We run flying schools and a hire fleet for first-person-view (FPV) quadcopters, and repair every crash in our own workshops.
We need a frame kit for a 5-inch freestyle quadcopter, which our staff will assemble and fit with our own motors and electronics.

1. Volume is 3,000 kits a year. We aim to pay no more than €60 a kit and €3 in parts to mend a broken arm, tooling included.
2. It must take propellers of 129.5 mm, with at least 8 mm between neighbouring discs.
3. Each motor is up to 28 mm across, has four M3 screws on a 16 mm circle, and pulls up to 15 N. Its three leads need protection along the arm.
4. Take-off mass is 750 g, including a 220 g battery and a 160 g action camera. The kit itself may weigh up to 200 g.
5. Without propellers, the frame must fit lengthwise in a case compartment 205 mm long, 225 mm wide and 65 mm high.
6. The flight electronics are a stack up to 18 mm high, on M3 holes in a 30.5 or 20 mm square. The video transmitter has M2 holes in a 25.5 or 20 mm square.
7. The flight camera is 20 mm wide, with two M2 screws a side, 16 mm apart. It must tilt up by anything from 20 to 35 degrees, and be cushioned against vibration.
8. The action camera uses the common three-prong mount with an M5 bolt.
9. Batteries of four to six cells plug in through an XT60 connector.
10. Two 3 mm video antennas must point up and back, with their cables kept off the battery connections. The receiver's antenna, up to 4 mm thick, needs holding too.
11. Pupils crash on concrete. An arm should survive a 100 N knock at the motor. A broken one must be mended with hand tools, leaving the boards in place.

## Design

**What the loads come to**

Four motors at 15 N lift 0.75 kg, so the frame sees 60 / 0.75 = 80 m/s². The battery then loads its seat with 0.22 × 80 = 18 N and the action camera with 0.16 × 80 = 13 N. These are small. The hard cases are the arm in bending, at 15 N in flight and 100 N in a knock, and the repair that follows.

**Where the propellers go**

Two discs of 129.5 mm with 8 mm between them need 137.5 mm between motors. I set the arms 52° off the centre line on a 225 mm diagonal. That gives 138.5 mm along and 177.3 mm across.

| Choice | Alternatives | Outcome |
|---|---|---|
| Arm layout | Square X, 225 mm diagonal | The discs come within 14.8 mm of the centre line, over the camera cage at 15.5 mm. Loses |
| | Square X, opened until the discs clear the body as now | 251 mm diagonal, about 216 mm long with guards; the case allows 205. Loses |
| | Squashed X | Discs stay 23.9 mm off the centre line. Chosen |
| Arms | One piece with the bottom plate | One broken arm scraps the plate and strips the boards. Loses |
| | Four separate arms | One pattern serves all corners, two of them turned over. Chosen |
| Arm material | Carbon-epoxy laminate | Nearly three times as stiff as glass-epoxy, but several times the sheet price. Loses on the €3 repair |
| | Phenolic laminate | Cheap and routed the same way, with little strength in reserve. Loses on the knock |
| | Glass-epoxy laminate | Bears over three times the stress of the knock; price still open. Chosen |
| Camera cage | Laminate uprights | Screws into the edge of a sheet split its layers. Loses |
| | Milled aluminium hoops | Threads go straight into the edges. Chosen |

**What cheap laminate asks of the arm**

The arm is 6 mm thick. Its worst section is 55 mm out, where it is about 10.8 mm wide. The motor pulls 57.5 mm beyond that: 15 × 57.5 / 64 mm³ = 13.5 MPa. A 100 N knock gives 90 MPa, which is at or near the strength of phenolic laminate. Glass-epoxy bears over 300 MPa in bending, so the arms are routed from that.

The free length from the plates' edge is about 74.5 mm. At about 20 GPa the tip rises 15 × 74.5³ / (3 × 20,000 × 198) = 0.5 mm at full thrust; phenolic would give 1.5 mm, and carbon about 0.2 mm. I accept this flexing for a school's cheap, replaceable arm. The same outlines can be routed from carbon for aircraft that are flown hard.

**An arm that slides out under the boards**

The roots lie between the bottom and middle plates, both 2.5 mm thick. Two M3 screws from below hold each arm. One enters a press nut 32.5 mm out; the other enters a standoff.

Each root is forked at 63° to the centre line. The fork straddles the screws of both board patterns, so the arm slides out past them. A loose key in the middle lines up the four forks. It is 5 mm thick against the arms' 6 mm, so the plates clamp the arms alone.

Thrust levers the arm about the inner end of its root, taken cautiously as 8 mm out along the arm. The outer screw takes 15 × 104.5 / 24.5 = 64 N. Tightened to 0.4 N·m, it is preloaded to about 0.4 / (0.2 × 0.003) = 670 N, so the joint stays shut. The nut's flange presses on the laminate with 670 / 5.5 mm² = 120 MPa, so 0.4 N·m is also the limit.

**The deck and the battery above it**

Four 22 mm standoffs carry the middle of the top plate. The press nuts' flanges take 0.5 mm, which leaves 21.5 mm for the boards. The battery lies on a 1.5 mm rubber pad, 3.1 g lighter than one of 3 mm. Taken as a point load between standoffs 54 mm apart, it bends the 30 mm wide plate to 18 × 54 / 4 / 31 mm³ = 8 MPa.

**A cage for two cameras**

Two 5 mm hoops of 7075 aluminium stand 21 mm apart. A silicone insert in each leaves 20 mm for the flight camera and keeps it off the metal. Its screws move 1.6 mm each way in slots 8 mm from the tilt axis, so the camera tilts 11° either side of 29°.

One M3 screw pulls each hoop hard onto the bottom plate. Two more come down through the action camera's base and the top plate, snug on the soft base. A laminate truss braces each hoop's sloping rear bar.

**Battery leads, antennas and bare solder**

The XT60 plug faces up through the tail of the top plate. Its leads bend down through a notch in the middle plate, run forward between the two lower plates, and rise through a window. A cable tie through two slots holds them. The antenna mount walls its cables off from the bare solder cups. Two eyelets of 4.5 mm hold the receiver's antenna. Motor leads run in flat tubes on the arms.

**Pieces, and what 3,000 kits a year allow**

A kit has 13 TPU pieces, or 39,000 a year. Printing them would tie up machines all year, so they are moulded, with 1° draft on most walls.

| Pieces | Material | Process and what it asks |
|---|---|---|
| Three main plates, arms, key, side plates | Phenolic laminate; arms of glass-epoxy | Routed flat; rounded inside corners |
| Camera plates | Aluminium 7075-T6 | Milled from 10 mm plate, edges tapped, anodised |
| Camera inserts | Silicone | Pressed in a mould, parted at the flange |
| Arm guards, nose bumper, action camera base, antenna mount, deck spacers, collars | TPU | Injection moulded; slides for undercuts |
| Standoffs | Aluminium 6061-T6 | Hexagon bar, tapped at both ends |
| Transmitter spacers | Aluminium 6061-T6 | Turned and knurled |
| Wire covers | PC | Extruded tube, sawn |
| Battery pad | Rubber | Die cut from self-adhesive sheet |

Screws, washers, press nuts and the XT60 plug are bought.

**Building it, and mending it**

1. Press the nuts and transmitter spacers into the middle plate, and push on the deck spacers.
2. Stand the bottom plate on its four standoff screws, which locate the arms. Add the arms, the key and the middle plate.
3. Screw on the standoffs, turn the stack over, and drive the screws from below.
4. Fit the tail standoffs, bumper, side plates and camera cage.
5. Add the collars, antenna mount and plug, then the top plate and the action camera base.
6. Stick on the pad and wire covers, and snap on the guards.
7. With the electronics in, set them to cap the total draw at 30 A.

To change an arm, take off its motor, peel off the wire cover with the leads still in it, undo two frame screws and slide the arm out.

**Check against the brief**

1. Price: not costed. Phenolic plates, flat routing, one arm pattern and moulded TPU serve it. The whole kit, moulds included, has to be costed against the €60, and a glass-epoxy arm against the €3.
2. Propellers: met; the closest discs are 9.0 mm apart.
3. Motors: pattern met, with 3.1 mm holes, if the motor's base fits a 21 mm circle; beyond that the guard's roof stands 1.7 mm above the seat. Two of the four screws clamp through 1.3 mm of TPU, so their hold is to be tested. Thrust gives 13.5 MPa in the arm. Covers protect leads up to 2.5 mm thick along 50 mm of each arm.
4. Kit mass: specified as 192.4 g, which is 7.6 g under the limit but not yet proved. The arms weigh 18.6 g each, 18.1 g more in all than phenolic ones. Laminates and screws vary in weight, so a first kit is to be weighed.
5. Case: met; 182 × 204 × 55 mm over guards and mounts.
6. Electronics: met; all four patterns, and 21.5 mm of height.
7. Flight camera: width met at 20 mm; tilt met, about 18° to 40°. Cushioning is to be tested.
8. Action camera: met, with 3.2 mm gaps and a 5.2 mm bore.
9. Battery plug: met as a connector. It is rated at 30 A. Even ideal propellers at full thrust take about 4 × 323 W, or 51 A at 25.2 V and 77 A at the 16.8 V of four cells, and real ones take more. Full throttle overloads it, so the staff set the flight electronics to cap the total draw at 30 A before any pupil flies, in step 7 above. The cap costs top thrust: even ideal propellers then reach only about 10.5 N a motor on six cells and 8.0 N on four, short of the 15 N. Whether the schools can fly with that, or want a larger plug, with battery connectors, plates and antenna mount to suit, is still to be asked. The cap stays until a test of short bursts shows that the plug keeps cool in stronger ones.
10. Antennas: met; bores of 3 mm raked 40°, a walled cable well, and 4.5 mm eyelets.
11. Knock: met for the arm itself, with 90 MPa in glass-epoxy that bears over 300; phenolic would have no reserve to count on. The plates under the boards are phenolic, so knocks of 100 N and harder must test whether the arm still breaks before them. Arm change: met, with two frame screws and the boards in place.

Other trade-offs: the soft arms may ring with their motors, at an estimated 125 Hz, which must be tested before the flight controller is tuned. The hoop's eye round the upper camera boss is only 1.3 mm wide; its stress in a crash has to be worked out before release, and the eye widened if it is too weak. Left and right inserts, guards and deck spacers each need their own mould cavity.

design.py (build123d, millimetres) builds the pieces and their assembly, and ends with product, the parts list, where each made piece names the folder of its shop programs. Its other words: bodies: what moves as one, the first standing still; joins: how the copies of a body hold; joints: a tree, each at 0 in the pose drawn; after: joints that move first; holds_by: the pair that keeps a setting, or hand, or load; order: each copy with the way it comes from, and how far; show: about six seconds of the product at work; comes_out: pulls right out; carries: the load of its use; yearly: how many are made in a year; spec: the ratings, loads, sizes and flows of such a product; tools: tool points with their payload. Part 1 of 2:

FILE: design.py
"""Frame kit for a 5-inch freestyle quadcopter: squashed X, nose toward -x, guard feet on z = 0."""
import math

from build123d import *


# ---- Levels
PLATE_T, ARM_T, KEY_T, SIDE_T, CAGE_T = 2.5, 6, 5, 2, 5
STANDOFF_L, STANDOFF_AF = 22, 5
Z_BOTTOM = 4
Z_ARM = Z_BOTTOM + PLATE_T
Z_MIDDLE = Z_ARM + ARM_T
Z_DECK = Z_MIDDLE + PLATE_T
Z_TOP = Z_DECK + STANDOFF_L
Z_ROOF = Z_TOP + PLATE_T
EDGE = 0.4  # chamfer on the main plates, arms and hoops, to spare wires and straps
CORNER = 2  # corner radius of routed outlines
TIGHT = 0.8  # corner radius of small windows
PLAY, KEY_PLAY = 0.1, 0.05  # a side; the key and the forks are finish-routed
TPU_GRIP, SILICONE_GRIP = 0.15, 0.2  # a side, where a soft piece is pushed home
DRAFT = 1  # on moulded walls

# ---- Threads and holes
M2, M2_5, M3 = 2, 2.5, 3
PITCH = {M2: 0.4, M2_5: 0.45, M3: 0.5}
CLEAR = {M2: 2.2, M2_5: 2.7, M3: 3.2}
SINK = {M2: 4.5, M3: 6.4}  # countersinks for ISO 10642 M2 and DIN 7991 M3
ARM_SCREW_L, STANDOFF_SCREW_L, BASE_SCREW_L, NOSE_SCREW_L, TOP_SCREW_L = 12, 16, 10, 6, 8
PLUG_SCREW_L, TAIL_SCREW_L, VTX_SCREW_L, DECK_SCREW_L = 12, 8, 6, 10
NUT_D, NUT_L, NUT_FLANGE_D, NUT_FLANGE_T = 4, 2.4, 4.8, 0.5  # M3 screws in the laminate take 0.4 N m: 670 N, and 120 MPa under this flange
WASHER_D, WASHER_T = 7, 0.5  # ISO 7089 M3
DECK_SEAT_D, DECK_SEAT_DEPTH = 4, 1  # counterbore that brings the deck screw's tip level with the deck

# ---- Layout
DIAGONAL, ARM_ANGLE = 225, 52
REACH = DIAGONAL / 2
MOTOR_CIRCLE, MOTOR_RELIEF = 16, 5.5  # 2207 and 2306 motors, four M3 on a 16 circle
MOTOR_FOOT = 21  # kept clear above the arm for the motor's base
MOTOR_HOLE = 3.1  # nominally 3, opened so that all four screws go in
STACK, SMALL_STACK = 30.5, 20  # flight controller patterns, M3
VTX_X, VTX, SMALL_VTX = 51, 25.5, 20  # video transmitter patterns, M2
ARM_SCREW_R = 32.5
STANDOFF_X, POST_Y = 27, 13
ACTION_X, ACTION_PITCH = -53, 34
NOSE_SCREW_X = -71.5
DECK_SCREW_Y = 11.8
PLUG_X, PLUG_SCREWS = 75, 20.5  # XT60E1-M panel plug
QUARTERS = [(1, 1), (1, -1), (-1, -1), (-1, 1)]


def polar(length, angle):
    return length * math.cos(math.radians(angle)), length * math.sin(math.radians(angle))


def turned(points, angle, to=(0, 0)):
    """Points turned about the origin, then shifted; a third number, the corner radius, is kept."""
    c, s = polar(1, angle)
    return [(to[0] + x * c - y * s, to[1] + x * s + y * c, *rest) for x, y, *rest in points]


def both_sides(half):
    """A half outline on the +y side, followed by its mirror image."""
    return half + [(x, -y, *rest) for x, y, *rest in reversed(half) if y]


def both_ends(half):
    """The mirror image of an outline that runs toward +x, followed by the outline."""
    return [(-x, y, *rest) for x, y, *rest in reversed(half) if x] + half


def four(x, y, about=0):
    return [(about + sx * x, sy * y) for sx, sy in QUARTERS]


def pair(x, y):
    return [(x, y), (x, -y)]


def on(places, z, flip=False):
    """Locations on a level; flipped for a screw that is driven from below."""
    return [Location((x, y, z), (180 * flip, 0, 0)) for x, y in places]


MOTOR = polar(REACH, ARM_ANGLE)
ARM_SCREWS = four(*polar(ARM_SCREW_R, ARM_ANGLE))
STANDOFFS = four(STANDOFF_X, POST_Y)
STACK_HOLES = four(STACK / 2, STACK / 2)
SMALL_STACK_HOLES = four(SMALL_STACK / 2, SMALL_STACK / 2)
VTX_HOLES = four(VTX / 2, VTX / 2, VTX_X)
SMALL_VTX_HOLES = four(SMALL_VTX / 2, SMALL_VTX / 2, VTX_X)
DECK_SCREWS = pair(VTX_X, DECK_SCREW_Y)
ACTION_SCREWS = four(ACTION_PITCH / 2, POST_Y, ACTION_X)
NOSE_SCREWS = pair(NOSE_SCREW_X, POST_Y)
TAIL_POSTS = pair(PLUG_X, PLUG_SCREWS / 2)
MOTOR_HOLES = [polar(MOTOR_CIRCLE / 2, 45 + 90 * k) for k in range(4)]

# ---- Key and arms. Outlines are (x, y) or (x, y, corner radius).
FORK_ANGLE = 63  # from the centre line: an arm slides out this way, past the deck spacer or side plate
FINGER_SIDES = (-2.7, -8.3)  # across that way; the fork between them also clears both stack screws
KEY_HUB, FINGER_END, FORK_END = 8, 11.6, 22.4
WAIST = (5.3, 22.1)
THROAT = [(13, 2.5), (16.5, 6.3)]  # end of the wiring windows before and behind the stack
SHOULDER = [(28.9, 23.3), (28.1, 18.8), (30, 15.7, 1.5)]
ROOT_END = 33
LUG_Y = 10  # where that lug turns toward the throat
SHANK = [(55, 5.3, 20), (72.5, 6.7, 3), (84, 4.5, 20), (97, 4, 8), (107, 11.6)]  # along the arm, half width
TIP = [(-6.7, 4.6, 3), (-3.9, 11.3), (16.6, 11.3, 1.5), (17.3, 9.5, 1.5), (17.3, 6.3, 1.5), (12.8, 2.9), (10.4, -2.9), (6.1, -5.4, 3)]  # from the motor axis
TIP_WINDOW = [(3.4, 4.4), (14.8, 8.8), (3.4, 8.8)]
BEVEL = [(55, 5.5), (84, 4.7)]  # upper edge of the 45 degree facets on the shank's swelling

# ---- Plates
LOBE = [WAIST, (16.4, 33.3), (19.2, 33.4), (27.2, 27), *SHOULDER]
FLANK = [(39.3, 17), (41.5, 14.8), (58.5, 14.8), (60.7, 17)]
BOTTOM_NOSE = [(-71, 0, 0), (-71, 6), (-75.5, 10), (-75.5, 16), (-62, 16, 4), (-59, 15.7, 4)]
BOTTOM_TAIL = [(69.3, 15.6), (69.3, 10), (66, 6), (66, 0, 0)]
NOSE_WINDOWS = [[(-67, 0), (-59, 7.5), (-51, 0), (-59, -7.5)], [(-47.5, 0), (-39.5, 7.5), (-35, 7.5), (-35, -7.5), (-39.5, -7.5)]]
NOSE_CORNER_WINDOW = [(-49.2, 2.6), (-42.3, 9.2), (-56.1, 9.2)]
BELLY_WINDOW = [THROAT[0], THROAT[1], (25, THROAT[1][1]), (28.5, THROAT[0][1])]
MIDDLE_NOSE = [THROAT[0], THROAT[1], (26.5, THROAT[1][1]), (31, 10.5), (31, 15)]
LEAD_NOTCH_X, LEAD_NOTCH_W = 65, 12.6  # two 12 AWG leads sweep through it at R13.5, from the plug into the bay under the deck
MIDDLE_TAIL = [(68, 16.2, 4), (82.2, 16.2), (82.2, 8), (80.5, LEAD_NOTCH_W / 2), (LEAD_NOTCH_X, LEAD_NOTCH_W / 2), (LEAD_NOTCH_X, 0, 0)]
HUB_WINDOW, HUB_WINDOW_R = 11.4, 3
DECK_WINDOW = [THROAT[0], THROAT[1], (31.5, THROAT[1][1]), (34, THROAT[0][1])]
CHANNEL_W, CHANNEL_DEPTH = 10, 1.5  # sinks the signal wires and the cable tie under the transmitter
TIE_SLOT_L, TIE_SLOT_W, TIE_SLOT_Y = 15, 1.8, 3.8  # the tie goes down through these and round the battery leads in the bay
TOP_NOSE = [(-66.5, 0, 0), (-66.5, 4.5), (-74, 11), (-74, 14.7), (-71.5, 16.5), (-67, 16.3), (-61.8, 12.8), (-46.8, 12.8), (-41, 16.4), (-31.5, 16.4)]
TOP_WAIST, TOP_LOBE = 15, 17.3
TOP_TAIL = [(68, TOP_WAIST, 6), (76.3, 18.2), (79.7, 18.2), (83.5, 9.7), (81.5, 4), (81.5, 0, 0)]

# ---- Camera cage, in (x, z)
CAGE_Y = POST_Y - CAGE_T / 2
CAGE_SHOULDER = (-39.6, 29)
CAGE_HEEL = (CAGE_SHOULDER[0] - (CAGE_SHOULDER[1] - Z_ARM), Z_ARM)  # the sloping bar lies at 45 degrees
HOOP = [(-75.5, Z_ARM), (*CAGE_HEEL, TIGHT), CAGE_SHOULDER, (-31.6, CAGE_SHOULDER[1], TIGHT), (-31.6, Z_TOP, TIGHT), (-43.5, Z_TOP), (-46, 35.9),
        (-60.5, 35.9), (-63, Z_TOP), (-75.6, Z_TOP), (-83.8, 25.4, 3), (-83.8, 18.2, 3)]
PANEL = [(-79.2, 16.9), (-74.8, 10.4), (-63.6, 10.4), (-56, 20), (-56, 33.2), (-74.7, 33.2), (-79.2, 27.2)]
PANEL_DEPTH, PANEL_SLOPE = 0.6, 60
BOWL = [(-78.2, 24.6), (-76, 19.4, 6), (-72.8, 14.6, 6), (-67.6, 11), (-62.6, 11, 1.3), (-50.6, 22.6, 1.3), (-56.5, 32.6), (-62.5, 31.7, 6), (-69.5, 30.2, 6), (-74.8, 27.9, 6)]
BOWL_DEPTH = 2.5
CAGE_WINDOWS = [
    [(-80.4, 27), (-76.4, 27.6, 3), (-73.3, 29.8, 2), (-74.2, 34.6), (-75.4, 34.6)],
    [(-80.5, 16.6), (-75.7, 9.8), (-73.9, 11.4), (-74, 14.4, 2), (-78.3, 17.9)],
    [(-64.6, 9.2), (-62.9, 9.2), (-52.4, 19.7), (-57.9, 23.7), (-62.2, 15.5, 6)],
    [(-56.5, 25), (-51, 21.1), (-37.5, 34.6, 1.8), (-60.5, 34.6), (-60.5, 32.4), (-54.3, 29, 3.3)]]  # leaves an eye 1.3 wide round the upper boss
GROOVE_L, GROOVE_DEPTH, GROOVE_R, TONGUE_L = 14, 0.9, 5, 13  # the side plate's tongue in the sloping bar
TOP_TAP, NOSE_TAP, TAP_RUNOUT = 5.3, 4.8, 0.8
CAMERA_W = 20  # DJI O4 Pro camera, M2 side screws
CAMERA_AXIS, CAMERA_SCREWS, CAMERA_TILT = (-64.2, 21.5), 16, 29
CAMERA_SLOT_L, CAMERA_SLOT_W = 5.1, 1.9
SLOT_BOSSES = [(7.4, 4), (8, 4.8)]  # upper and lower: length, width
BIG_BOSS = [(-77.7, 24.2, 2.5), (-74.8, 27.4, 6), (-68.6, 30, 2), (-66.9, 27.5, 2), (-67.2, 25.8, 1), (-65.8, 23.4, 2), (-68.9, 21, 1), (-71.2, 18.6, 2), (-75.3, 20.7, 6)]
PIVOT_HOLES = [(-69.6, 27.2), (-68.6, 23.7)]
PIVOT_SLOT_R, PIVOT_SLOT = 6.1, (210, 40)  # about the first pivot hole: start angle, sweep
INSERT_FLANGE = [(-78.6, 24.5), (-76.2, 19), (-72.6, 13.6), (-65.6, 10), (-62.6, 15.5), (-56.4, 26), (-57.8, 30), (-62.5, 32), (-69.5, 30.5), (-75, 28)]
INSERT_PROUD = 0.2
SIDE_BACK, SIDE_STEPS = -29.7, [(-33.8, Z_MIDDLE + PLAY), (-31.6, Z_DECK + PLAY)]  # the steps clear the arm's root and the middle plate
TABS_X, TAB_L, TAB_H = (-55, -43), 6, 2.3
TRUSS = [[(-56.4, 9.3), (-45.7, 9.3), (-50.7, 14.4)], [(-50.9, 15.8), (-45.7, 10.7), (-40.6, 15.8)], [(-45.2, 9.3), (-35.6, 9.3), (-40.4, 14.2)],
         [(-47.9, 17.4), (-37.5, 17.4), (-42.7, 22.5)], [(-41.9, 23.5), (-36.6, 18.2), (-36.6, 28.8)]]
TRUSS_SLOTS = [((-33.8, 23.5), 6.6, 90), ((-35.6, 16.3), 7.2, 45)]  # centre, length, angle
TRUSS_SLOT_W = 2 * TIGHT

# ---- Moulded pieces
GUARD = [(-7.7, 7.3), (-2.6, 5), (2, 3.6), (5.2, -1.2), (10.3, -3.3), (12.1, -4), (14.4, 1.7), (19.3, 5.4), (19.3, 11.6), (18.1, 13.3), (-5.2, 13.3)]
GUARD_FLOOR, GUARD_ROOF, GUARD_EDGE = 1.3, 1.7, 0.6
ROOF_START, ROOF_BEVEL = MOTOR_FOOT / 2 + 0.2, 0.8  # along the arm from the motor axis
HOOK_STEP_Y, HOOK_DROP = 8.2, 0.3  # the hook's end lies below the motor's seat
ROOF_PANEL, ROOF_PANEL_DEPTH = [(5.9, 11), (13.8, 4.8), (17, 7.1), (17, 11)], 0.3
FOOT_TOP = [(2.1, 13.3), (18.1, 13.3), (19.3, 11.6), (19.3, 5.4), (18.5, 4.8), (2.1, 4.8)]
FOOT_SOLE = [(3.8, 8), (18.4, 8), (19, 7.4), (19, 6), (18.4, 5.6), (3.8, 5.6)]
BUMPER = [(-72.6, 5.3), (-76.9, 9.3), (-76.9, 15.2), (-75.4, 17.2), (-71, 19.2), (-65, 19.2), (-61.8, 17), (-61.8, 9), (-66, 5)]
BUMPER_CREST = [(-72.4, 5.4), (-76.7, 9.4), (-76.7, 15.1), (-75.2, 17), (-74, 17.1), (-63, 17.1), (-62, 16.9), (-62, 9.1), (-66.2, 5.2)]
BUMPER_TOP, BUMPER_EDGE = 9.2, 1.2
BUMPER_FLOOR, BUMPER_WELL = 3, 6.1  # the nose screws seat on the plate, and their heads lie 1.35 inside the sole
LIP_BACK, LIP_T, BUMPER_CORNER = -67.5, 1.3, 1
ACTION_FLANGE = [(0, 12.7), (8.3, 12.7), (13.6, 16.2), (18, 16.6), (20.8, 14.6), (20.8, 11.6), (13.3, 4.8)]
ACTION_T, ACTION_EDGE = 2.5, 0.6
PLINTH_FOOT, PLINTH_TOP, PLINTH_H = (25, 23.8), (18.6, 19), 5.6
RIB_FOOT, RIB_TOP, RIB_H = (17.5, 7), (14.8, 3), 6  # reach along the diagonal, width
HINGE_H, PRONG_R, PRONG_SLOPE, PRONGS_W = 9, 6.3, 22, 20  # GoPro three-prong mount
PRONG_T, PRONG_GAP, FINGER_SWING = 3, 3.2, 7.8
HINGE_BORE, HINGE_NUT_AF, HINGE_NUT_DEPTH = 5.2, 7.6, 3.8  # M5 bolt; the pocket grips an ISO 4032 M5 nut, 7.8 to 8 across flats
HINGE_NUT_LEAD = 0.4
COLLAR_W, COLLAR_H, COLLAR_EDGE, COLLAR_BEVEL = 8.4, 8, 1.1, 0.5
COLLAR_RING, COLLAR_RAMP = 2, 1
SPACER_FRONT = ROOT_END + 0.2
SPACER = [(SPACER_FRONT, 15.9), *FLANK, (68, 16.2), (75.5, 16.2), (75.5, 13.2), (70.5, 13.2), (67, 7.6), (34.5, 7.6), (SPACER_FRONT, 11)]
EYE_X, EYE_D, EYE_T, EYE_Y = 80.4, 4.5, 3, 16.2  # for the receiver's T antenna
EYE = [(74.5, Z_ARM), (76.5, Z_BOTTOM), (84.2, Z_BOTTOM, 1), (86.6, 8.3, 5), (84.2, Z_MIDDLE, 1), (74.5, Z_MIDDLE)]
SKID_X = 50
SKID = [(Z_BOTTOM, 13.6, 15, 16.2), (Z_ARM, 15.4, 14.9, 16.4), (7.4, 15.3, 14.4, 16.3), (9.4, 15.2, 14.4, 14.6)]  # level, length, inner and outer y
SPACER_RIB = (11.5, 1.4, 0.5, 10.7)  # length, height, proud, level
SPACER_CORE, SPACER_CORES = (4.4, 3.6, 4.2), four(5.4, 11.2, VTX_X)  # length, width and depth of the pockets that even its walls
TAIL_POST_L, TAIL_POST_AF = 18, 4
Z_EARS = Z_DECK + TAIL_POST_L
MOUNT_FRONT, MOUNT_BACK, MOUNT_TIP = 71.3, 83.6, (90.7, 24.5)
MOUNT_W, MOUNT_CHEEK, MOUNT_BORDER, MOUNT_BEVEL = 27, 1.1, 0.9, 1.2
MOUNT_ROOM_W, CUP_ROOM_BACK = 17.4, 77.8  # for the plug, and for its solder cups and leads
COAX_WELL_W, COAX_WELL_BACK = 23, 82.6  # walled off from the solder cups
COAX_WELL = [(Z_DECK, 79), (23, 79.3), (26, 80.3), (30.5, 80.5)]  # level and front wall
COAX_WAY_H = 3.5  # along the deck, from the well to the front, between the insulated leads and the standoffs
MOUNT_RECESS = (22, 3.6, 1.2)  # width, length, height
ANTENNA_PITCH, ANTENNA_D, ANTENNA_DEPTH = 14, 3, 13
TUBE_D, TUBE_L, TUBE_END_D, TUBE_END_L, GUSSET = 7.2, 3.6, 6, 1.9, 5.2
PAD_FRONT, PAD_BACK, PAD_RAKE, PAD_W, PAD_R = -22.7, 60, 3.4, 21, 4
PAD_NOTCH, PAD_NOTCH_R = [(4, 9.3), (6, PAD_W / 2)], 1  # clears a top screw
PAD_T, GRID_PITCH, GRID_W, GRID_DEPTH = 1.5, 2, 1.2, 0.15
COVER_START, COVER_L, COVER_WALL = 42, 50, 0.6
COVER = [(4.1, 0, 0.3), (4.9, 1.5, 1.5), (3.6, 3.7, 1.6)]
COVER_FLUTES, FLUTE_PITCH, FLUTE_W, FLUTE_DEPTH = 5, 1, 0.8, 0.1

# ---- Transmitter spacers and plug
VTX_SPACER_D, VTX_SPACER_L = 3.8, 4
VTX_SHANK_D, VTX_SHANK_L, VTX_TAP = 3, Z_DECK - Z_ARM, 5
VTX_KNURL_D, VTX_KNURL_L, VTX_KNURL_LEAD = CLEAR[M3] + 0.05, 2, 0.4  # as turned: rolling raises the knurl about 0.15 more, to bite in the deck's drilled hole
POST_TAP, POST_EDGE = 7, 0.2
PLUG_W, PLUG_T, PLUG_H, PLUG_WALL, PLUG_DEPTH, PLUG_EARS = 15.6, 8.1, 12, 0.7, 8, 27  # XT60 face
PIN_PITCH, PIN_D, PIN_L, CUP_D, CUP_L = 7.2, 3.5, 7.9, 4, 4.5


def hand(points):
    """1 if the polygon runs counter-clockwise, else -1."""
    return 1 if sum(a[0] * b[1] - a[1] * b[0] for a, b in zip(points, points[1:] + points[:1])) > 0 else -1


def outline(points, radius=0):
    """A face through the points, with each corner rounded by its own radius or else by the given one."""
    with BuildSketch() as face:
        Polygon(*[p[:2] for p in points[::hand(points)]], align=None)
        radii = {p[:2]: p[2] if len(p) > 2 else radius for p in points}
        for r in sorted(set(radii.values()) - {0}):
            fillet([v for v in face.vertices() if any(math.dist((v.X, v.Y), p) < 1e-6 for p in radii if radii[p] == r)], r)
    return face.sketch


def inset(points, by):
    """The polygon with every side moved inward."""
    corners = [Vector(p[0], p[1]) for p in points]
    normals = [Vector(0, 0, hand(points)).cross(b - a).normalized() for a, b in zip(corners, corners[1:] + corners[:1])]
    moved = [c + (m + n) * (by / (1 + m.dot(n))) for c, m, n in zip(corners, normals[-1:] + normals, normals)]
    return [(p.X, p.Y) for p in moved]


def lean(height):
    return height * math.tan(math.radians(DRAFT))


def faceted(*levels, plane=Plane.XY):
    """A solid with straight facets through polygons, each given as (height, points)."""
    with BuildPart() as solid:
        for height, points in levels:
            with BuildSketch(plane.offset(height)):
                add(outline(points))
        loft(ruled=True)
    return solid.part


def drafted(points, low, parting, high):
    """A prism that is widest at the parting and narrows toward both ends."""
    levels = dict.fromkeys((low, parting, high))
    return faceted(*[(z, inset(points, lean(abs(z - parting)))) for z in levels])


def box_points(length, width, x=0, y=0):
    return [(x + sx * length / 2, y + sy * width / 2) for sx, sy in QUARTERS]


def hexagon(across_flats, rotation=0):
    return [polar(across_flats / math.sqrt(3), rotation + 60 * k) for k in range(6)]


def rims(part):
    """The edges round the upper and lower faces of a plate."""
    faces = part.faces().sort_by(Axis.Z)
    return faces[0].edges() + faces[-1].edges()



def on_flank(side, y):
    """Where a flank of a finger or fork crosses the given y."""
    c, s = polar(1, FORK_ANGLE)
    return (y * c - side) / s, y


def arm_outline():
    """Along +x from the frame's centre."""
    hub, inner, outer = KEY_HUB / 2 + PLAY, FINGER_SIDES[0] + KEY_PLAY, FINGER_SIDES[1] - KEY_PLAY
    fork = [(*on_flank(inner, hub), 2), *turned([(FORK_END, inner, 1.6), (FORK_END, outer, 1.6)], FORK_ANGLE), (*on_flank(outer, PLAY), 1)]
    side = SHOULDER[2][1]
    lug = [(ROOT_END - (side - LUG_Y) / math.tan(math.radians(FORK_ANGLE)), LUG_Y), (ROOT_END, side, 0.5)]
    root = [(*WAIST, CORNER), (PLAY, WAIST[1], 0.5), (PLAY, hub, 0.5), *fork, (THROAT[0][0], PLAY, 0.5), *MIDDLE_NOSE[:3], *lug, *SHOULDER[::-1]]
    shank_back = [(u, -v, *r) for u, v, *r in SHANK]
    return outline(turned(root, -ARM_ANGLE) + shank_back + turned(TIP[::-1], -ARM_ANGLE, (REACH, 0)) + SHANK[::-1], CORNER)


def arm_window():
    return outline(turned(TIP_WINDOW, -ARM_ANGLE, (REACH, 0)), TIGHT)


ARM_HOLES = {CLEAR[M3]: [(ARM_SCREW_R, 0), *turned([(STANDOFF_X, POST_Y)], -ARM_ANGLE)], MOTOR_HOLE: turned(MOTOR_HOLES, 0, (REACH, 0)), MOTOR_RELIEF: [(REACH, 0)]}


def make_arm():
    """One arm serves all four corners: two of them are turned over."""
    with BuildPart() as arm:
        extrude(arm_outline(), ARM_T / 2, both=True)
        chamfer(rims(arm), EDGE)
        for side, face in QUARTERS:
            start, end = (Vector(u, side * v, face * ARM_T / 2) for u, v in BEVEL)
            along = (end - start).normalized()
            out, up = Vector(0, 0, side).cross(along), Vector(0, 0, face)
            with BuildSketch(Plane(start, x_dir=out, z_dir=out.cross(up))):
                Polygon((0, 0), (ARM_T / 2, -ARM_T / 2), (ARM_T / 2, 0), align=None)
            extrude(amount=(end - start).length, dir=along, mode=Mode.SUBTRACT)
        extrude(arm_window(), ARM_T, both=True, mode=Mode.SUBTRACT)
        for d, places in ARM_HOLES.items():
            with Locations(*places):
                Hole(d / 2)
    return arm.part


def key_outline():
    inner, outer = FINGER_SIDES
    finger = [on_flank(inner, KEY_HUB / 2), *turned([(FINGER_END, inner, TIGHT), (FINGER_END, outer, TIGHT)], FORK_ANGLE), on_flank(outer, 0)]
    return outline(both_sides(both_ends(finger)), 1.5)


def make_key():
    """Drops into the arms' forks and lines them up. It is thinner than the arms, so that the plates clamp the arms alone."""
    with BuildPart() as key:
        extrude(key_outline(), KEY_T)
        chamfer(rims(key), EDGE)
    return key.part


def bottom_outline():
    return outline(both_sides(BOTTOM_NOSE + both_ends(LOBE)[1:] + FLANK + BOTTOM_TAIL), CORNER)


def bottom_windows():
    belly = both_sides(BELLY_WINDOW)
    corners = [NOSE_CORNER_WINDOW, [(x, -y) for x, y in NOSE_CORNER_WINDOW]]
    return [outline(w, 1.5) for w in (*NOSE_WINDOWS, *corners, belly, turned(belly, 180))]


def tab_slots():
    with BuildSketch() as slots:
        with Locations(*[p for x in TABS_X for p in pair(x, POST_Y)]):
            SlotCenterToCenter(TAB_L + 2 * PLAY, SIDE_T + 2 * PLAY)
    return slots.sketch


BOTTOM_HOLES = {CLEAR[M3]: ARM_SCREWS + STANDOFFS + STACK_HOLES + SMALL_STACK_HOLES + NOSE_SCREWS, CLEAR[M2]: VTX_HOLES + SMALL_VTX_HOLES + DECK_SCREWS}


def make_bottom_plate():
    with BuildPart() as plate:
        extrude(bottom_outline(), PLATE_T)
        for window in bottom_windows():
            extrude(window, PLATE_T, mode=Mode.SUBTRACT)
        chamfer(rims(plate), EDGE)
        extrude(tab_slots(), PLATE_T, mode=Mode.SUBTRACT)
        for d, places in BOTTOM_HOLES.items():
            with Locations(*places):
                Hole(d / 2)
        with Locations(*on(VTX_HOLES, 0, flip=True)):
            CounterSinkHole(CLEAR[M2] / 2, SINK[M2] / 2, counter_sink_angle=90)
        with Locations(*on(DECK_SCREWS, 0, flip=True)):
            CounterBoreHole(CLEAR[M2] / 2, DECK_SEAT_D / 2, DECK_SEAT_DEPTH)
    return plate.part


def middle_outline():
    nose = [(-x, y, *r) for x, y, *r in MIDDLE_NOSE]
    return outline(both_sides(nose + both_ends(LOBE)[1:] + FLANK + MIDDLE_TAIL), CORNER)


def middle_windows():
    return [outline(box_points(HUB_WINDOW, HUB_WINDOW), HUB_WINDOW_R), outline(both_sides(DECK_WINDOW), CORNER)]


def lead_channel():
    """Runs from the deck window to the notch in the tail."""
    start, end = DECK_WINDOW[2][0] - CORNER, LEAD_NOTCH_X + 2 * CORNER
    return outline(box_points(end - start, CHANNEL_W, (start + end) / 2), 1.5)


def tie_slots():
    with BuildSketch() as slots:
        with Locations(*pair(VTX_X, TIE_SLOT_Y)):
            SlotOverall(TIE_SLOT_L, TIE_SLOT_W)
    return slots.sketch


MIDDLE_HOLES = {NUT_D: ARM_SCREWS + STACK_HOLES, CLEAR[M3]: STANDOFFS + SMALL_STACK_HOLES + VTX_HOLES, CLEAR[M2_5]: TAIL_POSTS, CLEAR[M2]: SMALL_VTX_HOLES + DECK_SCREWS}


def make_middle_plate():
    with BuildPart() as plate:
        extrude(middle_outline(), PLATE_T)
        for window in middle_windows():
            extrude(window, PLATE_T, mode=Mode.SUBTRACT)
        chamfer(rims(plate), EDGE)
        with BuildSketch(Plane.XY.offset(PLATE_T)):
            add(lead_channel())
        extrude(amount=-CHANNEL_DEPTH, mode=Mode.SUBTRACT)
        extrude(tie_slots(), PLATE_T, mode=Mode.SUBTRACT)
        for d, places in MIDDLE_HOLES.items():
            with Locations(*places):
                Hole(d / 2)
    return plate.part


def top_outline():
    lobe = both_ends([(2.5, TOP_LOBE, 4), (7.7, TOP_WAIST, 4)])
    return outline(both_sides(TOP_NOSE + turned(lobe[1:], 0, (-STANDOFF_X, 0)) + turned(lobe, 0, (STANDOFF_X, 0)) + TOP_TAIL), CORNER)


def plug_window():
    """Symmetric, so that the XT60 goes in either way round."""
    return outline(box_points(PLUG_T + 0.3, PLUG_W + 0.3, PLUG_X), 1)


TOP_HOLES = {CLEAR[M3]: ACTION_SCREWS + STANDOFFS, CLEAR[M2_5]: TAIL_POSTS}


def make_top_plate():
    with BuildPart() as plate:
        extrude(top_outline(), PLATE_T)
        chamfer(rims(plate), EDGE)
        extrude(plug_window(), PLATE_T, mode=Mode.SUBTRACT)
        for d, places in TOP_HOLES.items():
            with Locations(*places):
                Hole(d / 2)
        with Locations(*on(STANDOFFS, PLATE_T)):
            CounterSinkHole(CLEAR[M3] / 2, SINK[M3] / 2, counter_sink_angle=90)
    return plate.part


BAR_MIDDLE = ((CAGE_HEEL[0] + CAGE_SHOULDER[0]) / 2, (CAGE_HEEL[1] + CAGE_SHOULDER[1]) / 2)
SIDE_RELIEFS = [(x + way * TAB_L / 2, Z_ARM) for x in TABS_X for way in (-1, 1)] + SIDE_STEPS


def side_outline():
    """Stands on the bottom plate and steps back over the arm's root and the middle plate."""
    tabs = [p for x in TABS_X for p in ((x - TAB_L / 2, Z_ARM), (x - TAB_L / 2, Z_ARM - TAB_H, 0.5), (x + TAB_L / 2, Z_ARM - TAB_H, 0.5), (x + TAB_L / 2, Z_ARM))]
    low, high = SIDE_STEPS
    back = [(low[0], Z_ARM, 0.5), low, (high[0], low[1], 0.5), high, (SIDE_BACK, high[1], 0.5), (SIDE_BACK, CAGE_SHOULDER[1] - PLAY, 0.5),
            (CAGE_SHOULDER[0], CAGE_SHOULDER[1] - PLAY, 3)]
    height = GROOVE_DEPTH - 2 * PLAY
    tongue = turned([(TONGUE_L / 2 + 1.5, 0, 2), (TONGUE_L / 2, height, 1), (-TONGUE_L / 2, height, 1), (-TONGUE_L / 2 - 1.5, 0, 2)], 45, BAR_MIDDLE)
    return outline(tabs + back + tongue + [(*CAGE_HEEL, 0.4)])


def side_windows():
    with BuildSketch() as windows:
        for corners in TRUSS:
            add(outline(corners, TIGHT))
        for centre, length, angle in TRUSS_SLOTS:
            with Locations(centre):
                SlotOverall(length, TRUSS_SLOT_W, rotation=angle)
    return windows.sketch


def make_side_plate():
    with BuildPart() as plate:
        extrude(side_outline(), SIDE_T)
        extrude(side_windows(), SIDE_T, mode=Mode.SUBTRACT)
        with Locations(*SIDE_RELIEFS):
            Hole(TIGHT)
    return plate.part


# ======== Camera cage. Drawn lying flat, inner face on z = 0; the right-hand pieces are mirrored in that face.

CAMERA_SLOTS = turned([(0, CAMERA_SCREWS / 2), (0, -CAMERA_SCREWS / 2)], -CAMERA_TILT, CAMERA_AXIS)
CAGE_TAPS = [(ACTION_X - ACTION_PITCH / 2, Z_TOP, TOP_TAP), (ACTION_X + ACTION_PITCH / 2, Z_TOP, TOP_TAP), (NOSE_SCREW_X, Z_ARM, NOSE_TAP)]


def hoop_outline():
    return outline(HOOP, CORNER)


def cage_panel():
    return outline(PANEL, 1.3)


def cage_bowl():
    return outline(BOWL, CORNER)


def cage_windows():
    return [outline(corners, TIGHT) for corners in CAGE_WINDOWS]


def insert_windows():
    with BuildSketch() as windows:
        add(outline(BIG_BOSS))
        for centre, (length, width) in zip(CAMERA_SLOTS, SLOT_BOSSES):
            with Locations(centre):
                SlotOverall(length, width, rotation=-CAMERA_TILT)
    return windows.sketch


def cage_groove():
    """What a keyseat cutter sweeps along the sloping bar."""
    with BuildSketch() as groove:
        with Locations(turned([(0, GROOVE_DEPTH - GROOVE_R)], 45, BAR_MIDDLE)[0]):
            SlotCenterToCenter(GROOVE_L, 2 * GROOVE_R, rotation=45)
    return groove.sketch


def make_left_camera_plate():
    with BuildPart() as plate:
        extrude(hoop_outline(), CAGE_T)
        chamfer(plate.faces().sort_by(Axis.Z)[-1].edges(), EDGE)
        with BuildSketch(Plane.XY.offset(CAGE_T - PANEL_DEPTH)):
            add(cage_panel())
        extrude(amount=PANEL_DEPTH, taper=-PANEL_SLOPE, mode=Mode.SUBTRACT)
        with BuildSketch(Plane.XY.offset(CAGE_T)):
            add(cage_bowl())
        extrude(amount=-BOWL_DEPTH, mode=Mode.SUBTRACT)
        for window in (*cage_windows(), insert_windows()):
            extrude(window, CAGE_T, mode=Mode.SUBTRACT)
        with BuildSketch(Plane.XY.offset(CAGE_T / 2)):
            add(cage_groove())
        extrude(amount=SIDE_T / 2 + PLAY, both=True, mode=Mode.SUBTRACT)
        for x, level, depth in CAGE_TAPS:
            with Locations(Plane((x, level, CAGE_T / 2), z_dir=(0, 1 if level == Z_TOP else -1, 0))):
                Hole(M3 / 2, depth)  # tapped M3
                Hole((M3 - PITCH[M3]) / 2, depth + TAP_RUNOUT)
    return plate.part


def make_right_camera_plate():
    with BuildPart() as plate:
        add(mirror(make_left_camera_plate(), Plane.XY, mode=Mode.PRIVATE))
    return plate.part


def make_left_camera_insert():
    """The flange lies between camera and hoop; three bosses fill the web's windows and take the camera's screws."""
    flange = CAGE_Y - CAMERA_W / 2
    with BuildPart() as insert:
        extrude(outline(INSERT_FLANGE, CORNER), -flange)
        with BuildSketch():
            add(insert_windows())
            offset(amount=SILICONE_GRIP)
        extrude(amount=CAGE_T - BOWL_DEPTH + INSERT_PROUD)
        with BuildSketch():
            with Locations(*CAMERA_SLOTS):
                SlotOverall(CAMERA_SLOT_L, CAMERA_SLOT_W, rotation=-CAMERA_TILT)
            with Locations(*PIVOT_HOLES):
                Circle(CAMERA_SLOT_W / 2)
            with BuildLine(mode=Mode.PRIVATE) as swing:
                CenterArc(PIVOT_HOLES[0], PIVOT_SLOT_R, *PIVOT_SLOT)
            SlotArc(swing.wire(), CAMERA_SLOT_W)
        extrude(amount=CAGE_T, both=True, mode=Mode.SUBTRACT)
    return insert.part


def make_right_camera_insert():
    with BuildPart() as insert:
        add(mirror(make_left_camera_insert(), Plane.XY, mode=Mode.PRIVATE))
    return insert.part



Z_GUARD = Z_ARM - GUARD_FLOOR
GUARD_HOLES = turned([MOTOR_HOLES[0], MOTOR_HOLES[3]], ARM_ANGLE)


def guard_pocket():
    """The room for the arm's tip, tight all round and under the roof, which lies beyond the motor's foot and below its bell."""
    ceiling, top = Z_MIDDLE - TPU_GRIP, Z_MIDDLE + GUARD_ROOF
    with BuildPart() as pocket:
        with BuildSketch(Plane.XY.offset(Z_ARM)):
            add(outline(TIP + [(-9, -6, 0)], CORNER))
            offset(amount=-TPU_GRIP)
        extrude(amount=ARM_T + GUARD_ROOF, taper=-DRAFT / 2)
        with BuildSketch(Plane.XZ.rotated((0, 0, ARM_ANGLE))):
            Polygon((ROOF_START, ceiling), (30, ceiling), (30, top), (ROOF_START + ROOF_BEVEL, top), (ROOF_START + lean(GUARD_ROOF), top - ROOF_BEVEL), align=None)
        extrude(amount=20, both=True, mode=Mode.SUBTRACT)
    return pocket.part


def motor_room():
    """What the motor's foot takes from the top of the hook."""
    low, height = Z_MIDDLE - HOOK_DROP, HOOK_DROP + GUARD_ROOF
    end = box_points(MOTOR_FOOT / 2, HOOK_STEP_Y, -MOTOR_FOOT / 4, HOOK_STEP_Y / 2)
    with BuildPart() as room:
        with BuildSketch(Plane.XY.offset(low)):
            Circle(MOTOR_FOOT / 2)
        extrude(amount=height, taper=-DRAFT)
        add(faceted((low, end), (low + height, inset(end, -lean(height)))))
    return room.part


def make_guard():
    """Origin under the motor axis. Its side walls hook behind the pad's corners; two motor screws later pass through its floor."""
    top = Z_MIDDLE + GUARD_ROOF
    wall = lean(top - GUARD_EDGE - Z_GUARD)
    with BuildPart() as guard:
        add(faceted((Z_GUARD, GUARD), (top - GUARD_EDGE, inset(GUARD, wall)), (top, inset(GUARD, wall + GUARD_EDGE))))
        add(faceted((0, FOOT_SOLE), (Z_GUARD, FOOT_TOP)))
        add(guard_pocket(), mode=Mode.SUBTRACT)
        add(motor_room(), mode=Mode.SUBTRACT)
        add(faceted((top - ROOF_PANEL_DEPTH, inset(ROOF_PANEL, ROOF_PANEL_DEPTH)), (top, ROOF_PANEL)), mode=Mode.SUBTRACT)
        with Locations(*on(GUARD_HOLES, Z_ARM)):
            Hole(CLEAR[M3] / 2, GUARD_FLOOR)
    return guard.part


def make_mirrored_guard():
    with BuildPart() as guard:
        add(mirror(make_guard(), Plane.XZ, mode=Mode.PRIVATE))
    return guard.part


def bumper_room():
    """For the bottom plate's nose and the feet of the camera plates; the lip between these is left standing."""
    notch, front, (x, y) = BOTTOM_NOSE[1:4]
    nose = both_sides([notch, front, (x, y - BUMPER_CORNER), (x + BUMPER_CORNER, y), (BOTTOM_NOSE[5][0], y)])
    half, ceiling = CAGE_Y + CAGE_T + PLAY, Z_ARM - TPU_GRIP
    lip = both_sides([(2 * NOSE_SCREW_X, CAGE_Y - PLAY), (LIP_BACK, CAGE_Y - PLAY)])
    with BuildPart() as room:
        add(faceted((Z_BOTTOM, inset(nose, -PLAY)), (BUMPER_TOP, inset(nose, -PLAY - lean(BUMPER_TOP - Z_BOTTOM)))))
        with BuildSketch(Plane.YZ):
            Polygon(*both_ends([(half, Z_ARM), (half + lean(BUMPER_TOP - Z_ARM), BUMPER_TOP)]), align=None)
        extrude(amount=NOSE_SCREW_X - BUMPER_TOP)
        add(faceted((ceiling, lip), (ceiling + LIP_T, inset(lip, lean(LIP_T)))), mode=Mode.SUBTRACT)
    return room.part


def make_nose_bumper():
    """A shoe that is pushed over the bottom plate's nose, with a cheek beside each camera plate. Its lip holds it up, and the screw heads in its wells keep it from sliding off."""
    base, sole = both_sides(BUMPER), Z_BOTTOM - BUMPER_FLOOR
    with BuildPart() as bumper:
        add(faceted((sole, inset(base, BUMPER_EDGE)), (sole + BUMPER_EDGE, inset(base, 0.2)), (Z_BOTTOM, base), (BUMPER_TOP, both_sides(BUMPER_CREST))))
        add(bumper_room(), mode=Mode.SUBTRACT)
        with BuildSketch(Plane.XY.offset(Z_BOTTOM)):
            with Locations(*NOSE_SCREWS):
                Circle(BUMPER_WELL / 2)
        extrude(amount=-BUMPER_FLOOR, taper=-DRAFT, mode=Mode.SUBTRACT)
    return bumper.part


def hinge_bore():
    """The M5 bolt's way through the prongs, and the pocket for its nut."""
    with BuildPart() as bore:
        with BuildSketch(Plane.XZ):
            with Locations((0, HINGE_H)):
                Circle(HINGE_BORE / 2)
        extrude(amount=PRONGS_W, both=True)
        pocket, face = turned(hexagon(HINGE_NUT_AF, 30), 0, (0, HINGE_H)), PRONGS_W / 2
        flares = ((face - HINGE_NUT_DEPTH, 0), (face - HINGE_NUT_LEAD, lean(HINGE_NUT_DEPTH) / 2), (face, HINGE_NUT_LEAD), (PRONGS_W, HINGE_NUT_LEAD + lean(face)))
        add(faceted(*[(level, inset(pocket, -flare)) for level, flare in flares], plane=Plane.XZ))
    return bore.part


def make_action_camera_base():
    flange = both_sides(both_ends(ACTION_FLANGE))
    top = HINGE_H + PRONG_R
    tangent = polar(PRONG_R, PRONG_SLOPE)
    foot = tangent[0] + (HINGE_H + tangent[1] - ACTION_T) * math.tan(math.radians(PRONG_SLOPE))
    with BuildPart() as base:
        with BuildSketch(Plane.XZ):
            with BuildLine():
                Polyline((-tangent[0], HINGE_H + tangent[1]), (-foot, ACTION_T), (foot, ACTION_T), (tangent[0], HINGE_H + tangent[1]))
                ThreePointArc((tangent[0], HINGE_H + tangent[1]), (0, top), (-tangent[0], HINGE_H + tangent[1]))
            make_face()
        extrude(amount=PRONGS_W, both=True)
        add(drafted(box_points(4 * foot, PRONGS_W + 2 * lean(HINGE_H)), ACTION_T, ACTION_T, top + 1), mode=Mode.INTERSECT)
        chamfer([e for e in base.edges() if abs(e.center().Y) > PRONGS_W / 2 - 1 and e.center().Z > ACTION_T + 1], ACTION_EDGE)
        wall = lean(ACTION_T)
        add(faceted((0, flange), (ACTION_T - ACTION_EDGE, inset(flange, wall)), (ACTION_T, inset(flange, wall + ACTION_EDGE / 2))))
        add(faceted((ACTION_T, box_points(*PLINTH_FOOT)), (PLINTH_H, box_points(*PLINTH_TOP))))
        for x, y in four(ACTION_PITCH / 2, POST_Y):
            angle = math.degrees(math.atan2(y, x))
            add(faceted(*[(z, turned(box_points(reach - PRONG_R, width, (reach + PRONG_R) / 2), angle)) for z, (reach, width) in ((ACTION_T, RIB_FOOT), (RIB_H, RIB_TOP))]))
        for side in (-1, 1):
            add(finger_gap(side), mode=Mode.SUBTRACT)
        add(hinge_bore(), mode=Mode.SUBTRACT)
        with Locations(*four(ACTION_PITCH / 2, POST_Y)):
            Hole(CLEAR[M3] / 2)
    return base.part


def finger_gap(side):
    """The room in which one finger of the action camera swings."""
    with BuildPart() as gap:
        with BuildSketch(Plane.XZ):
            with Locations((0, HINGE_H)):
                Circle(FINGER_SWING)
            with Locations((0, PLINTH_H)):
                Rectangle(3 * FINGER_SWING, 3 * FINGER_SWING, align=(Align.CENTER, Align.MIN))
        extrude(amount=PRONGS_W / 2, both=True)
        y, top = side * (PRONG_T + PRONG_GAP) / 2, HINGE_H + FINGER_SWING
        add(faceted(*[(z, box_points(PLINTH_FOOT[0] - 4, PRONG_GAP + lean(z - HINGE_H), 0, y)) for z in (0, top)]), mode=Mode.INTERSECT)
    return gap.part


def collar_bore():
    """Clear of the standoff, up to a ramp and a tight ring at the top."""
    clear, tight, ring = hexagon(STANDOFF_AF + PLAY, 30), hexagon(STANDOFF_AF - 2 * TPU_GRIP, 30), COLLAR_H - COLLAR_RING
    return faceted((0, inset(clear, -lean(ring))), (ring - COLLAR_RAMP, clear), (ring, tight), (COLLAR_H, tight))


def make_collar():
    """Grips its standoff and keeps wires off the top plate's edge."""
    half, cut = COLLAR_W / 2, COLLAR_W / 2 - COLLAR_EDGE
    octagon = both_sides(both_ends([(cut, half), (half, cut)]))
    with BuildPart() as collar:
        add(faceted((0, inset(octagon, COLLAR_BEVEL)), (COLLAR_BEVEL, octagon), (COLLAR_H, inset(octagon, lean(COLLAR_H)))))
        add(collar_bore(), mode=Mode.SUBTRACT)
    return collar.part


def eye_bore():
    with BuildPart() as bore:
        with BuildSketch(Plane.XZ.offset(EYE_T - EYE_Y + 1)):
            with Locations((EYE_X, (Z_BOTTOM + Z_MIDDLE) / 2)):
                Circle(EYE_D / 2)
        extrude(amount=-EYE_T - 2)
    return bore.part


def make_right_deck_spacer():
    """Grips the shanks of two transmitter spacers, closes the side of the bay between the lower plates, and ends in an eyelet."""
    with BuildPart() as spacer:
        with BuildSketch(Plane.XZ.offset(-EYE_Y)):
            add(outline(EYE))
        extrude(amount=EYE_T)
        add(drafted(box_points(30, EYE_T, EYE_X, EYE_Y - EYE_T / 2), Z_BOTTOM, Z_ARM, Z_MIDDLE), mode=Mode.INTERSECT)
        add(drafted(SPACER, Z_ARM, Z_ARM, Z_MIDDLE))
        add(faceted(*[(z, box_points(length, outer - inner, SKID_X, (inner + outer) / 2)) for z, length, inner, outer in SKID]))
        length, height, proud, level = SPACER_RIB
        with Locations((VTX_X, FLANK[1][1], level)):
            Box(length, 2 * proud, height)
        add(eye_bore(), mode=Mode.SUBTRACT)
        length, width, depth = SPACER_CORE
        for core in [box_points(length, width, x, y) for x, y in SPACER_CORES if y > 0]:
            add(faceted((Z_MIDDLE - depth, inset(core, lean(depth))), (Z_MIDDLE, core)), mode=Mode.SUBTRACT)
        for d, places in ((VTX_SHANK_D - 2 * TPU_GRIP, VTX_HOLES), (CLEAR[M2], SMALL_VTX_HOLES), (0.8 * M2, DECK_SCREWS)):  # the deck screw forms its own thread
            with Locations(*on([(x, y) for x, y in places if y > 0], Z_MIDDLE)):
                Hole(d / 2, ARM_T)
    return spacer.part


def make_left_deck_spacer():
    with BuildPart() as spacer:
        add(mirror(make_right_deck_spacer(), Plane.XZ, mode=Mode.PRIVATE))
    return spacer.part


def antenna_face():
    """The mount's raked face: z along the antennas, y up the slope."""
    top, tip = Vector(MOUNT_BACK, 0, Z_EARS), Vector(MOUNT_TIP[0], 0, MOUNT_TIP[1])
    return Plane((top + tip) / 2, x_dir=(0, 1, 0), z_dir=Vector(0, 1, 0).cross(top - tip))


def antenna_mouths():
    face = antenna_face().offset(TUBE_L + TUBE_END_L)
    return [face.shift_origin(face.origin + Vector(0, side * ANTENNA_PITCH / 2, 0)) for side in (-1, 1)]


def mount_room(back, width, *levels):
    """A room that is open to the front, and widens from the first level to the others."""
    room = both_sides([(MOUNT_FRONT - 1, width / 2), (back, width / 2)])
    return faceted(*[(z, inset(room, -lean(abs(z - levels[0])))) for z in sorted(levels)])


def antenna_mount_moulding():
    """Slides over the tail standoffs and surrounds the plug's solder cups. The antennas' cables drop down a well behind these, and leave along the deck."""
    parting, half, length = MOUNT_TIP[1], MOUNT_W / 2, MOUNT_TIP[0] - MOUNT_FRONT
    rear = [(MOUNT_BACK, Z_DECK), MOUNT_TIP, (MOUNT_BACK, Z_EARS)]
    profile = [(MOUNT_FRONT - 2 * MOUNT_BORDER, Z_DECK), *rear, (MOUNT_FRONT - 2 * MOUNT_BORDER, Z_EARS)]
    foot, cheek = inset(profile, MOUNT_BORDER - PLAY), inset(profile, MOUNT_BORDER + MOUNT_BEVEL)
    inner, outer = half - 2 * PLAY, half + MOUNT_CHEEK

    def block(width):
        return drafted(box_points(length + 1, width, MOUNT_FRONT + (length + 1) / 2), Z_DECK - 1, parting, Z_EARS + 1)

    with BuildPart() as mount:
        add(faceted((-half - 1, profile), (half + 1, profile), plane=Plane.XZ))
        add(block(MOUNT_W), mode=Mode.INTERSECT)
        add(faceted((-outer, cheek), (-inner, foot), (inner, foot), (outer, cheek), plane=Plane.XZ))
        add(block(2 * outer - PLAY / 2), mode=Mode.INTERSECT)
        for mouth in antenna_mouths():
            face = mouth.offset(-TUBE_L - TUBE_END_L)
            with BuildSketch(face):
                Circle(TUBE_D / 2)
            extrude(amount=TUBE_L, taper=2 * DRAFT)
            with BuildSketch(face.offset(TUBE_L)):
                Circle(TUBE_END_D / 2)
            extrude(amount=TUBE_END_L, taper=5)
            add(faceted((0, [(0, GUSSET), (-2.2, 2.6), (2.2, 2.6)]), (TUBE_L - 0.2, [(0, 3.3), (-0.6, 2.6), (0.6, 2.6)]), plane=face))
        add(mount_room(PLUG_X + PLUG_T / 2 + PLAY, MOUNT_ROOM_W, Z_ROOF - PLUG_H - PLAY, Z_EARS), mode=Mode.SUBTRACT)
        add(mount_room(CUP_ROOM_BACK, LEAD_NOTCH_W, parting, Z_DECK, Z_EARS), mode=Mode.SUBTRACT)
        add(mount_room(COAX_WELL[2][1], MOUNT_ROOM_W, Z_DECK + COAX_WAY_H, Z_DECK), mode=Mode.SUBTRACT)
        add(faceted(*[(z, inset(both_sides([(x, COAX_WELL_W / 2), (COAX_WELL_BACK, COAX_WELL_W / 2)]), lean(z - Z_DECK) / 2)) for z, x in COAX_WELL]), mode=Mode.SUBTRACT)
        for post in TAIL_POSTS:
            bore = turned(hexagon(TAIL_POST_AF), 0, post)
            add(faceted(*[(z, inset(bore, -lean(abs(z - parting)) / 2)) for z in (Z_DECK, parting, Z_EARS)]), mode=Mode.SUBTRACT)
        width, span, height = MOUNT_RECESS
        x, slope = (MOUNT_BACK + MOUNT_TIP[0]) / 2, (parting - Z_DECK) / (MOUNT_TIP[0] - MOUNT_BACK)
        under = Plane((x, 0, (Z_DECK + parting) / 2), x_dir=(0, 1, 0), z_dir=(slope, 0, -1))
        depth = height / math.hypot(1, slope)
        add(faceted((-depth, box_points(width - depth, span, 0, depth)), (0, box_points(width, span + 2 * depth * slope)), plane=under), mode=Mode.SUBTRACT)
    return mount.part


def make_antenna_mount():
    with BuildPart() as mount:
        add(antenna_mount_moulding())
        with Locations(*antenna_mouths()):
            Hole(ANTENNA_D / 2, ANTENNA_DEPTH)
    return mount.part


# ======== Pad, covers and turned pieces

def pad_outline():
    side = [(PAD_FRONT, PAD_W / 2, PAD_R), *turned(both_ends(PAD_NOTCH), 0, (STANDOFF_X, 0))]
    back = [(PAD_BACK + way * PAD_RAKE, way * PAD_W / 2, PAD_R) for way in (1, -1)]
    return side + back + [(x, -y, *r) for x, y, *r in reversed(side)]


def make_battery_pad():
    """Cut from self-adhesive rubber sheet."""
    with BuildPart() as pad:
        extrude(outline(pad_outline(), PAD_NOTCH_R), PAD_T)
        for plane, middle, span in ((Plane.YZ, 0, PAD_W - 1), (Plane.XZ, (PAD_FRONT + PAD_BACK) / 2, PAD_BACK - PAD_FRONT)):
            with BuildSketch(plane):
                with Locations((middle, PAD_T)):
                    with GridLocations(GRID_PITCH, 0, int(span / GRID_PITCH), 1):
                        Polygon((-GRID_W / 2, 0), (0, -GRID_DEPTH), (GRID_W / 2, 0), align=None)
            extrude(amount=PAD_BACK + PAD_RAKE, both=True, mode=Mode.SUBTRACT)
    return pad.part


def cover_section():
    with BuildSketch() as section:
        skin = both_ends(COVER[::-1])
        add(outline(skin))
        add(outline([(*p, max(r - COVER_WALL, 0.3)) for p, (_, _, r) in zip(inset(skin, COVER_WALL), skin)]), mode=Mode.SUBTRACT)
        with Locations((0, COVER[-1][1])):
            with GridLocations(FLUTE_PITCH, 0, COVER_FLUTES, 1):
                Polygon((-FLUTE_W / 2, 0), (0, -FLUTE_DEPTH), (FLUTE_W / 2, 0), align=None, mode=Mode.SUBTRACT)
    return section.sketch

def make_wire_cover():
    """A flat tube for the three motor leads, taped to the arm."""
    with BuildPart() as cover:
        with BuildSketch(Plane.YZ):
            add(cover_section())
        extrude(amount=COVER_L)
    return cover.part


def hex_post(across_flats, length, thread):
    with BuildPart() as post:
        with BuildSketch():
            RegularPolygon(across_flats / 2, 6, major_radius=False)
        extrude(amount=length)
        with Locations(Plane.XY.offset(length), -Plane.XY):
            CounterSinkHole(thread / 2, thread / 2 + POST_EDGE, POST_TAP, 90)
        Hole((thread - PITCH[thread]) / 2)
    return post.part


def make_standoff():
    return hex_post(STANDOFF_AF, STANDOFF_L, M3)


def make_tail_standoff():
    return hex_post(TAIL_POST_AF, TAIL_POST_L, M2_5)


def make_transmitter_spacer():
    """A straight knurl under the head is pressed into the deck, so that it cannot turn. The shank passes through the TPU, and a screw clamps the bottom plate to its end.
    Tapped M2 from each end: for that screw and the transmitter's."""
    with BuildPart() as spacer:
        with BuildSketch():
            Circle(VTX_SPACER_D / 2)
        extrude(amount=VTX_SPACER_L)
        chamfer(spacer.faces().sort_by(Axis.Z)[-1].edges(), POST_EDGE)
        with BuildSketch(Plane.XZ):
            knurl, shank = VTX_KNURL_D / 2, VTX_SHANK_D / 2
            Polygon((0, 0), (0, -VTX_SHANK_L), (shank, -VTX_SHANK_L), (shank, -VTX_KNURL_L - VTX_KNURL_LEAD), (knurl, -VTX_KNURL_L), (knurl, 0), align=None)
        revolve(axis=Axis.Z)
        with Locations(Plane.XY.offset(VTX_SPACER_L), -Plane.XY.offset(-VTX_SHANK_L)):
            Hole(M2 / 2, VTX_TAP)
        Hole((M2 - PITCH[M2]) / 2)
    return spacer.part


# ======== Bought pieces

BUTTON_HEADS = {M2: (3.5, 1.3, 1.3), M2_5: (4.7, 1.4, 1.5), M3: (5.7, 1.65, 2)}  # ISO 7380: diameter, height, key
SUNK_HEADS = {M2: (4.48, 1.24, 1.3), M3: (6, 1.7, 2)}  # ISO 10642 M2, DIN 7991 M3


def make_screw(d, length, sunk=False):
    head, height, key = (SUNK_HEADS if sunk else BUTTON_HEADS)[d]
    r, tip, top = d / 2, 0.12 * d, 0 if sunk else height
    with BuildPart() as screw:
        with BuildSketch(Plane.XZ):
            with BuildLine():
                shank = [(0, top), (0, -length), (r - tip, -length), (r, tip - length)]
                if sunk:
                    Polyline(*shank, (r, -height), (r + height, 0), close=True)
                else:
                    Polyline((0.7 * key, top), *shank, (r, 0), (head / 2, 0), (head / 2, 0.15 * height))
                    RadiusArc((head / 2, 0.15 * height), (0.7 * key, top), -0.6 * head)
            make_face()
        revolve(axis=Axis.Z)
        Cylinder(head / 2, 3 * length, mode=Mode.INTERSECT)
        with BuildSketch(Plane.XY.offset(top)):
            RegularPolygon(key / 2, 6, major_radius=False)
        extrude(amount=-0.6 * height, mode=Mode.SUBTRACT)
    return screw.part


def make_washer():
    with BuildPart() as washer:
        with BuildSketch():
            Circle(WASHER_D / 2)
            Circle(CLEAR[M3] / 2, mode=Mode.SUBTRACT)
        extrude(amount=WASHER_T)
    return washer.part


def make_press_nut():
    """The flange stands on z = 0. The knurl is 0.2 over its hole, and is drawn at the hole's size"""
    with BuildPart() as nut:
        Cylinder(NUT_FLANGE_D / 2, NUT_FLANGE_T, align=(Align.CENTER, Align.CENTER, Align.MIN))
        chamfer(nut.faces().sort_by(Axis.Z)[-1].edges(), 0.2)
        Cylinder(NUT_D / 2, NUT_L, align=(Align.CENTER, Align.CENTER, Align.MAX))
        Hole(M3 / 2)
    return nut.part


def make_plug_housing():
    """The rim lies on z = 0. Two cut corners key the battery's connector."""
    shroud = [(PLUG_T / 2, -PLUG_W / 2), (PLUG_T / 2, PLUG_W / 2 - 2.4), (PLUG_T / 2 - 2.4, PLUG_W / 2)]
    shroud += [(-x, y) for x, y in reversed(shroud)]
    with BuildPart() as housing:
        extrude(outline(shroud, 1), -PLUG_H)
        with BuildSketch(Plane.XY.offset(-PLATE_T)):
            RectangleRounded(PLUG_T, PLUG_EARS, 1.5)
        extrude(amount=Z_EARS - Z_TOP)
        extrude(outline(inset(shroud, PLUG_WALL), 0.4), -PLUG_DEPTH, mode=Mode.SUBTRACT)
        with Locations(*pair(0, PLUG_SCREWS / 2)):
            Hole(CLEAR[M2_5] / 2)
        with Locations(*on(pair(0, PIN_PITCH / 2), 0)):
            add(make_plug_pin(), mode=Mode.SUBTRACT)
    return housing.part


def make_plug_pin():
    with BuildPart() as pin:
        with BuildSketch(Plane.XY.offset(-PLUG_H)):
            Circle(PIN_D / 2)
        extrude(amount=PLUG_H - PLUG_DEPTH + PIN_L)
        fillet(pin.faces().sort_by(Axis.Z)[-1].edges(), 1.2)
        with BuildSketch(Plane.XY.offset(-PLUG_H)):
            Circle(CUP_D / 2)
            Circle(CUP_D / 2 - 0.5, mode=Mode.SUBTRACT)
        extrude(amount=-CUP_L)
        with Locations((0, 0, -(PLUG_H + PLUG_DEPTH) / 2)):
            Cylinder(CUP_D / 2, 2)  # collar, moulded into the housing
        with BuildSketch():
            Rectangle(PIN_D + 1, 0.3)
            Rectangle(0.3, PIN_D + 1)
        extrude(amount=2 - PLUG_DEPTH, mode=Mode.SUBTRACT)
    return pin.part


ARM_HEADINGS = [math.degrees(math.atan2(y, x)) for x, y in four(*MOTOR)]
UPRIGHT = Rot(90, 0, 0)

if __name__ == "__main__":
    arm, cover, side_plate, collar = make_arm(), make_wire_cover(), make_side_plate(), make_collar()
    guard, mirrored_guard = make_guard(), make_mirrored_guard()
    standoff, tail_standoff, transmitter_spacer = make_standoff(), make_tail_standoff(), make_transmitter_spacer()
    press_nut, pin, washer = make_press_nut(), make_plug_pin(), make_washer()
    arm_screw, standoff_screw, base_screw, nose_screw = (make_screw(M3, length) for length in (ARM_SCREW_L, STANDOFF_SCREW_L, BASE_SCREW_L, NOSE_SCREW_L))
    plug_screw, tail_screw = (make_screw(M2_5, length) for length in (PLUG_SCREW_L, TAIL_SCREW_L))
    transmitter_screw, deck_screw = make_screw(M2, VTX_SCREW_L, sunk=True), make_screw(M2, DECK_SCREW_L)
    top_screw = make_screw(M3, TOP_SCREW_L, sunk=True)
    motors, under = four(*MOTOR), Z_BOTTOM - WASHER_T
    assembly = Compound(children=[
        Pos(0, 0, Z_BOTTOM) * make_bottom_plate(),  # Bottom plate-1
        Pos(0, 0, Z_ARM) * make_key(),  # Key-1
        *[Pos(0, 0, Z_ARM + ARM_T / 2) * Rot(0, 0, a) * Rot(180 * (k % 2), 0, 0) * arm for k, a in enumerate(ARM_HEADINGS)],  # Arm
        Pos(0, 0, Z_MIDDLE) * make_middle_plate(),  # Middle plate-1
        Pos(0, 0, Z_TOP) * make_top_plate(),  # Top plate-1
        *[Pos(0, y + SIDE_T / 2, 0) * UPRIGHT * side_plate for y in (POST_Y, -POST_Y)],  # Side plate
        Pos(0, -CAGE_Y, 0) * UPRIGHT * make_left_camera_plate(),  # Left camera plate-1
        Pos(0, CAGE_Y, 0) * UPRIGHT * make_right_camera_plate(),  # Right camera plate-1
        Pos(0, -CAGE_Y, 0) * UPRIGHT * make_left_camera_insert(),  # Left camera insert-1
        Pos(0, CAGE_Y, 0) * UPRIGHT * make_right_camera_insert(),  # Right camera insert-1
        *[Pos(*motors[k]) * Rot(0, 0, 90 * k) * guard for k in (0, 2)],  # Arm guard
        *[Pos(*motors[k]) * Rot(0, 0, 90 * (k - 1)) * mirrored_guard for k in (1, 3)],  # Mirrored arm guard
        *[Rot(0, 0, a) * Pos(COVER_START, 0, Z_MIDDLE) * cover for a in ARM_HEADINGS],  # Wire cover
        Pos(0, 0, 0) * make_nose_bumper(),  # Nose bumper-1
        Pos(ACTION_X, 0, Z_ROOF) * make_action_camera_base(),  # Action camera base-1
        Pos(0, 0, 0) * make_antenna_mount(),  # Antenna mount-1
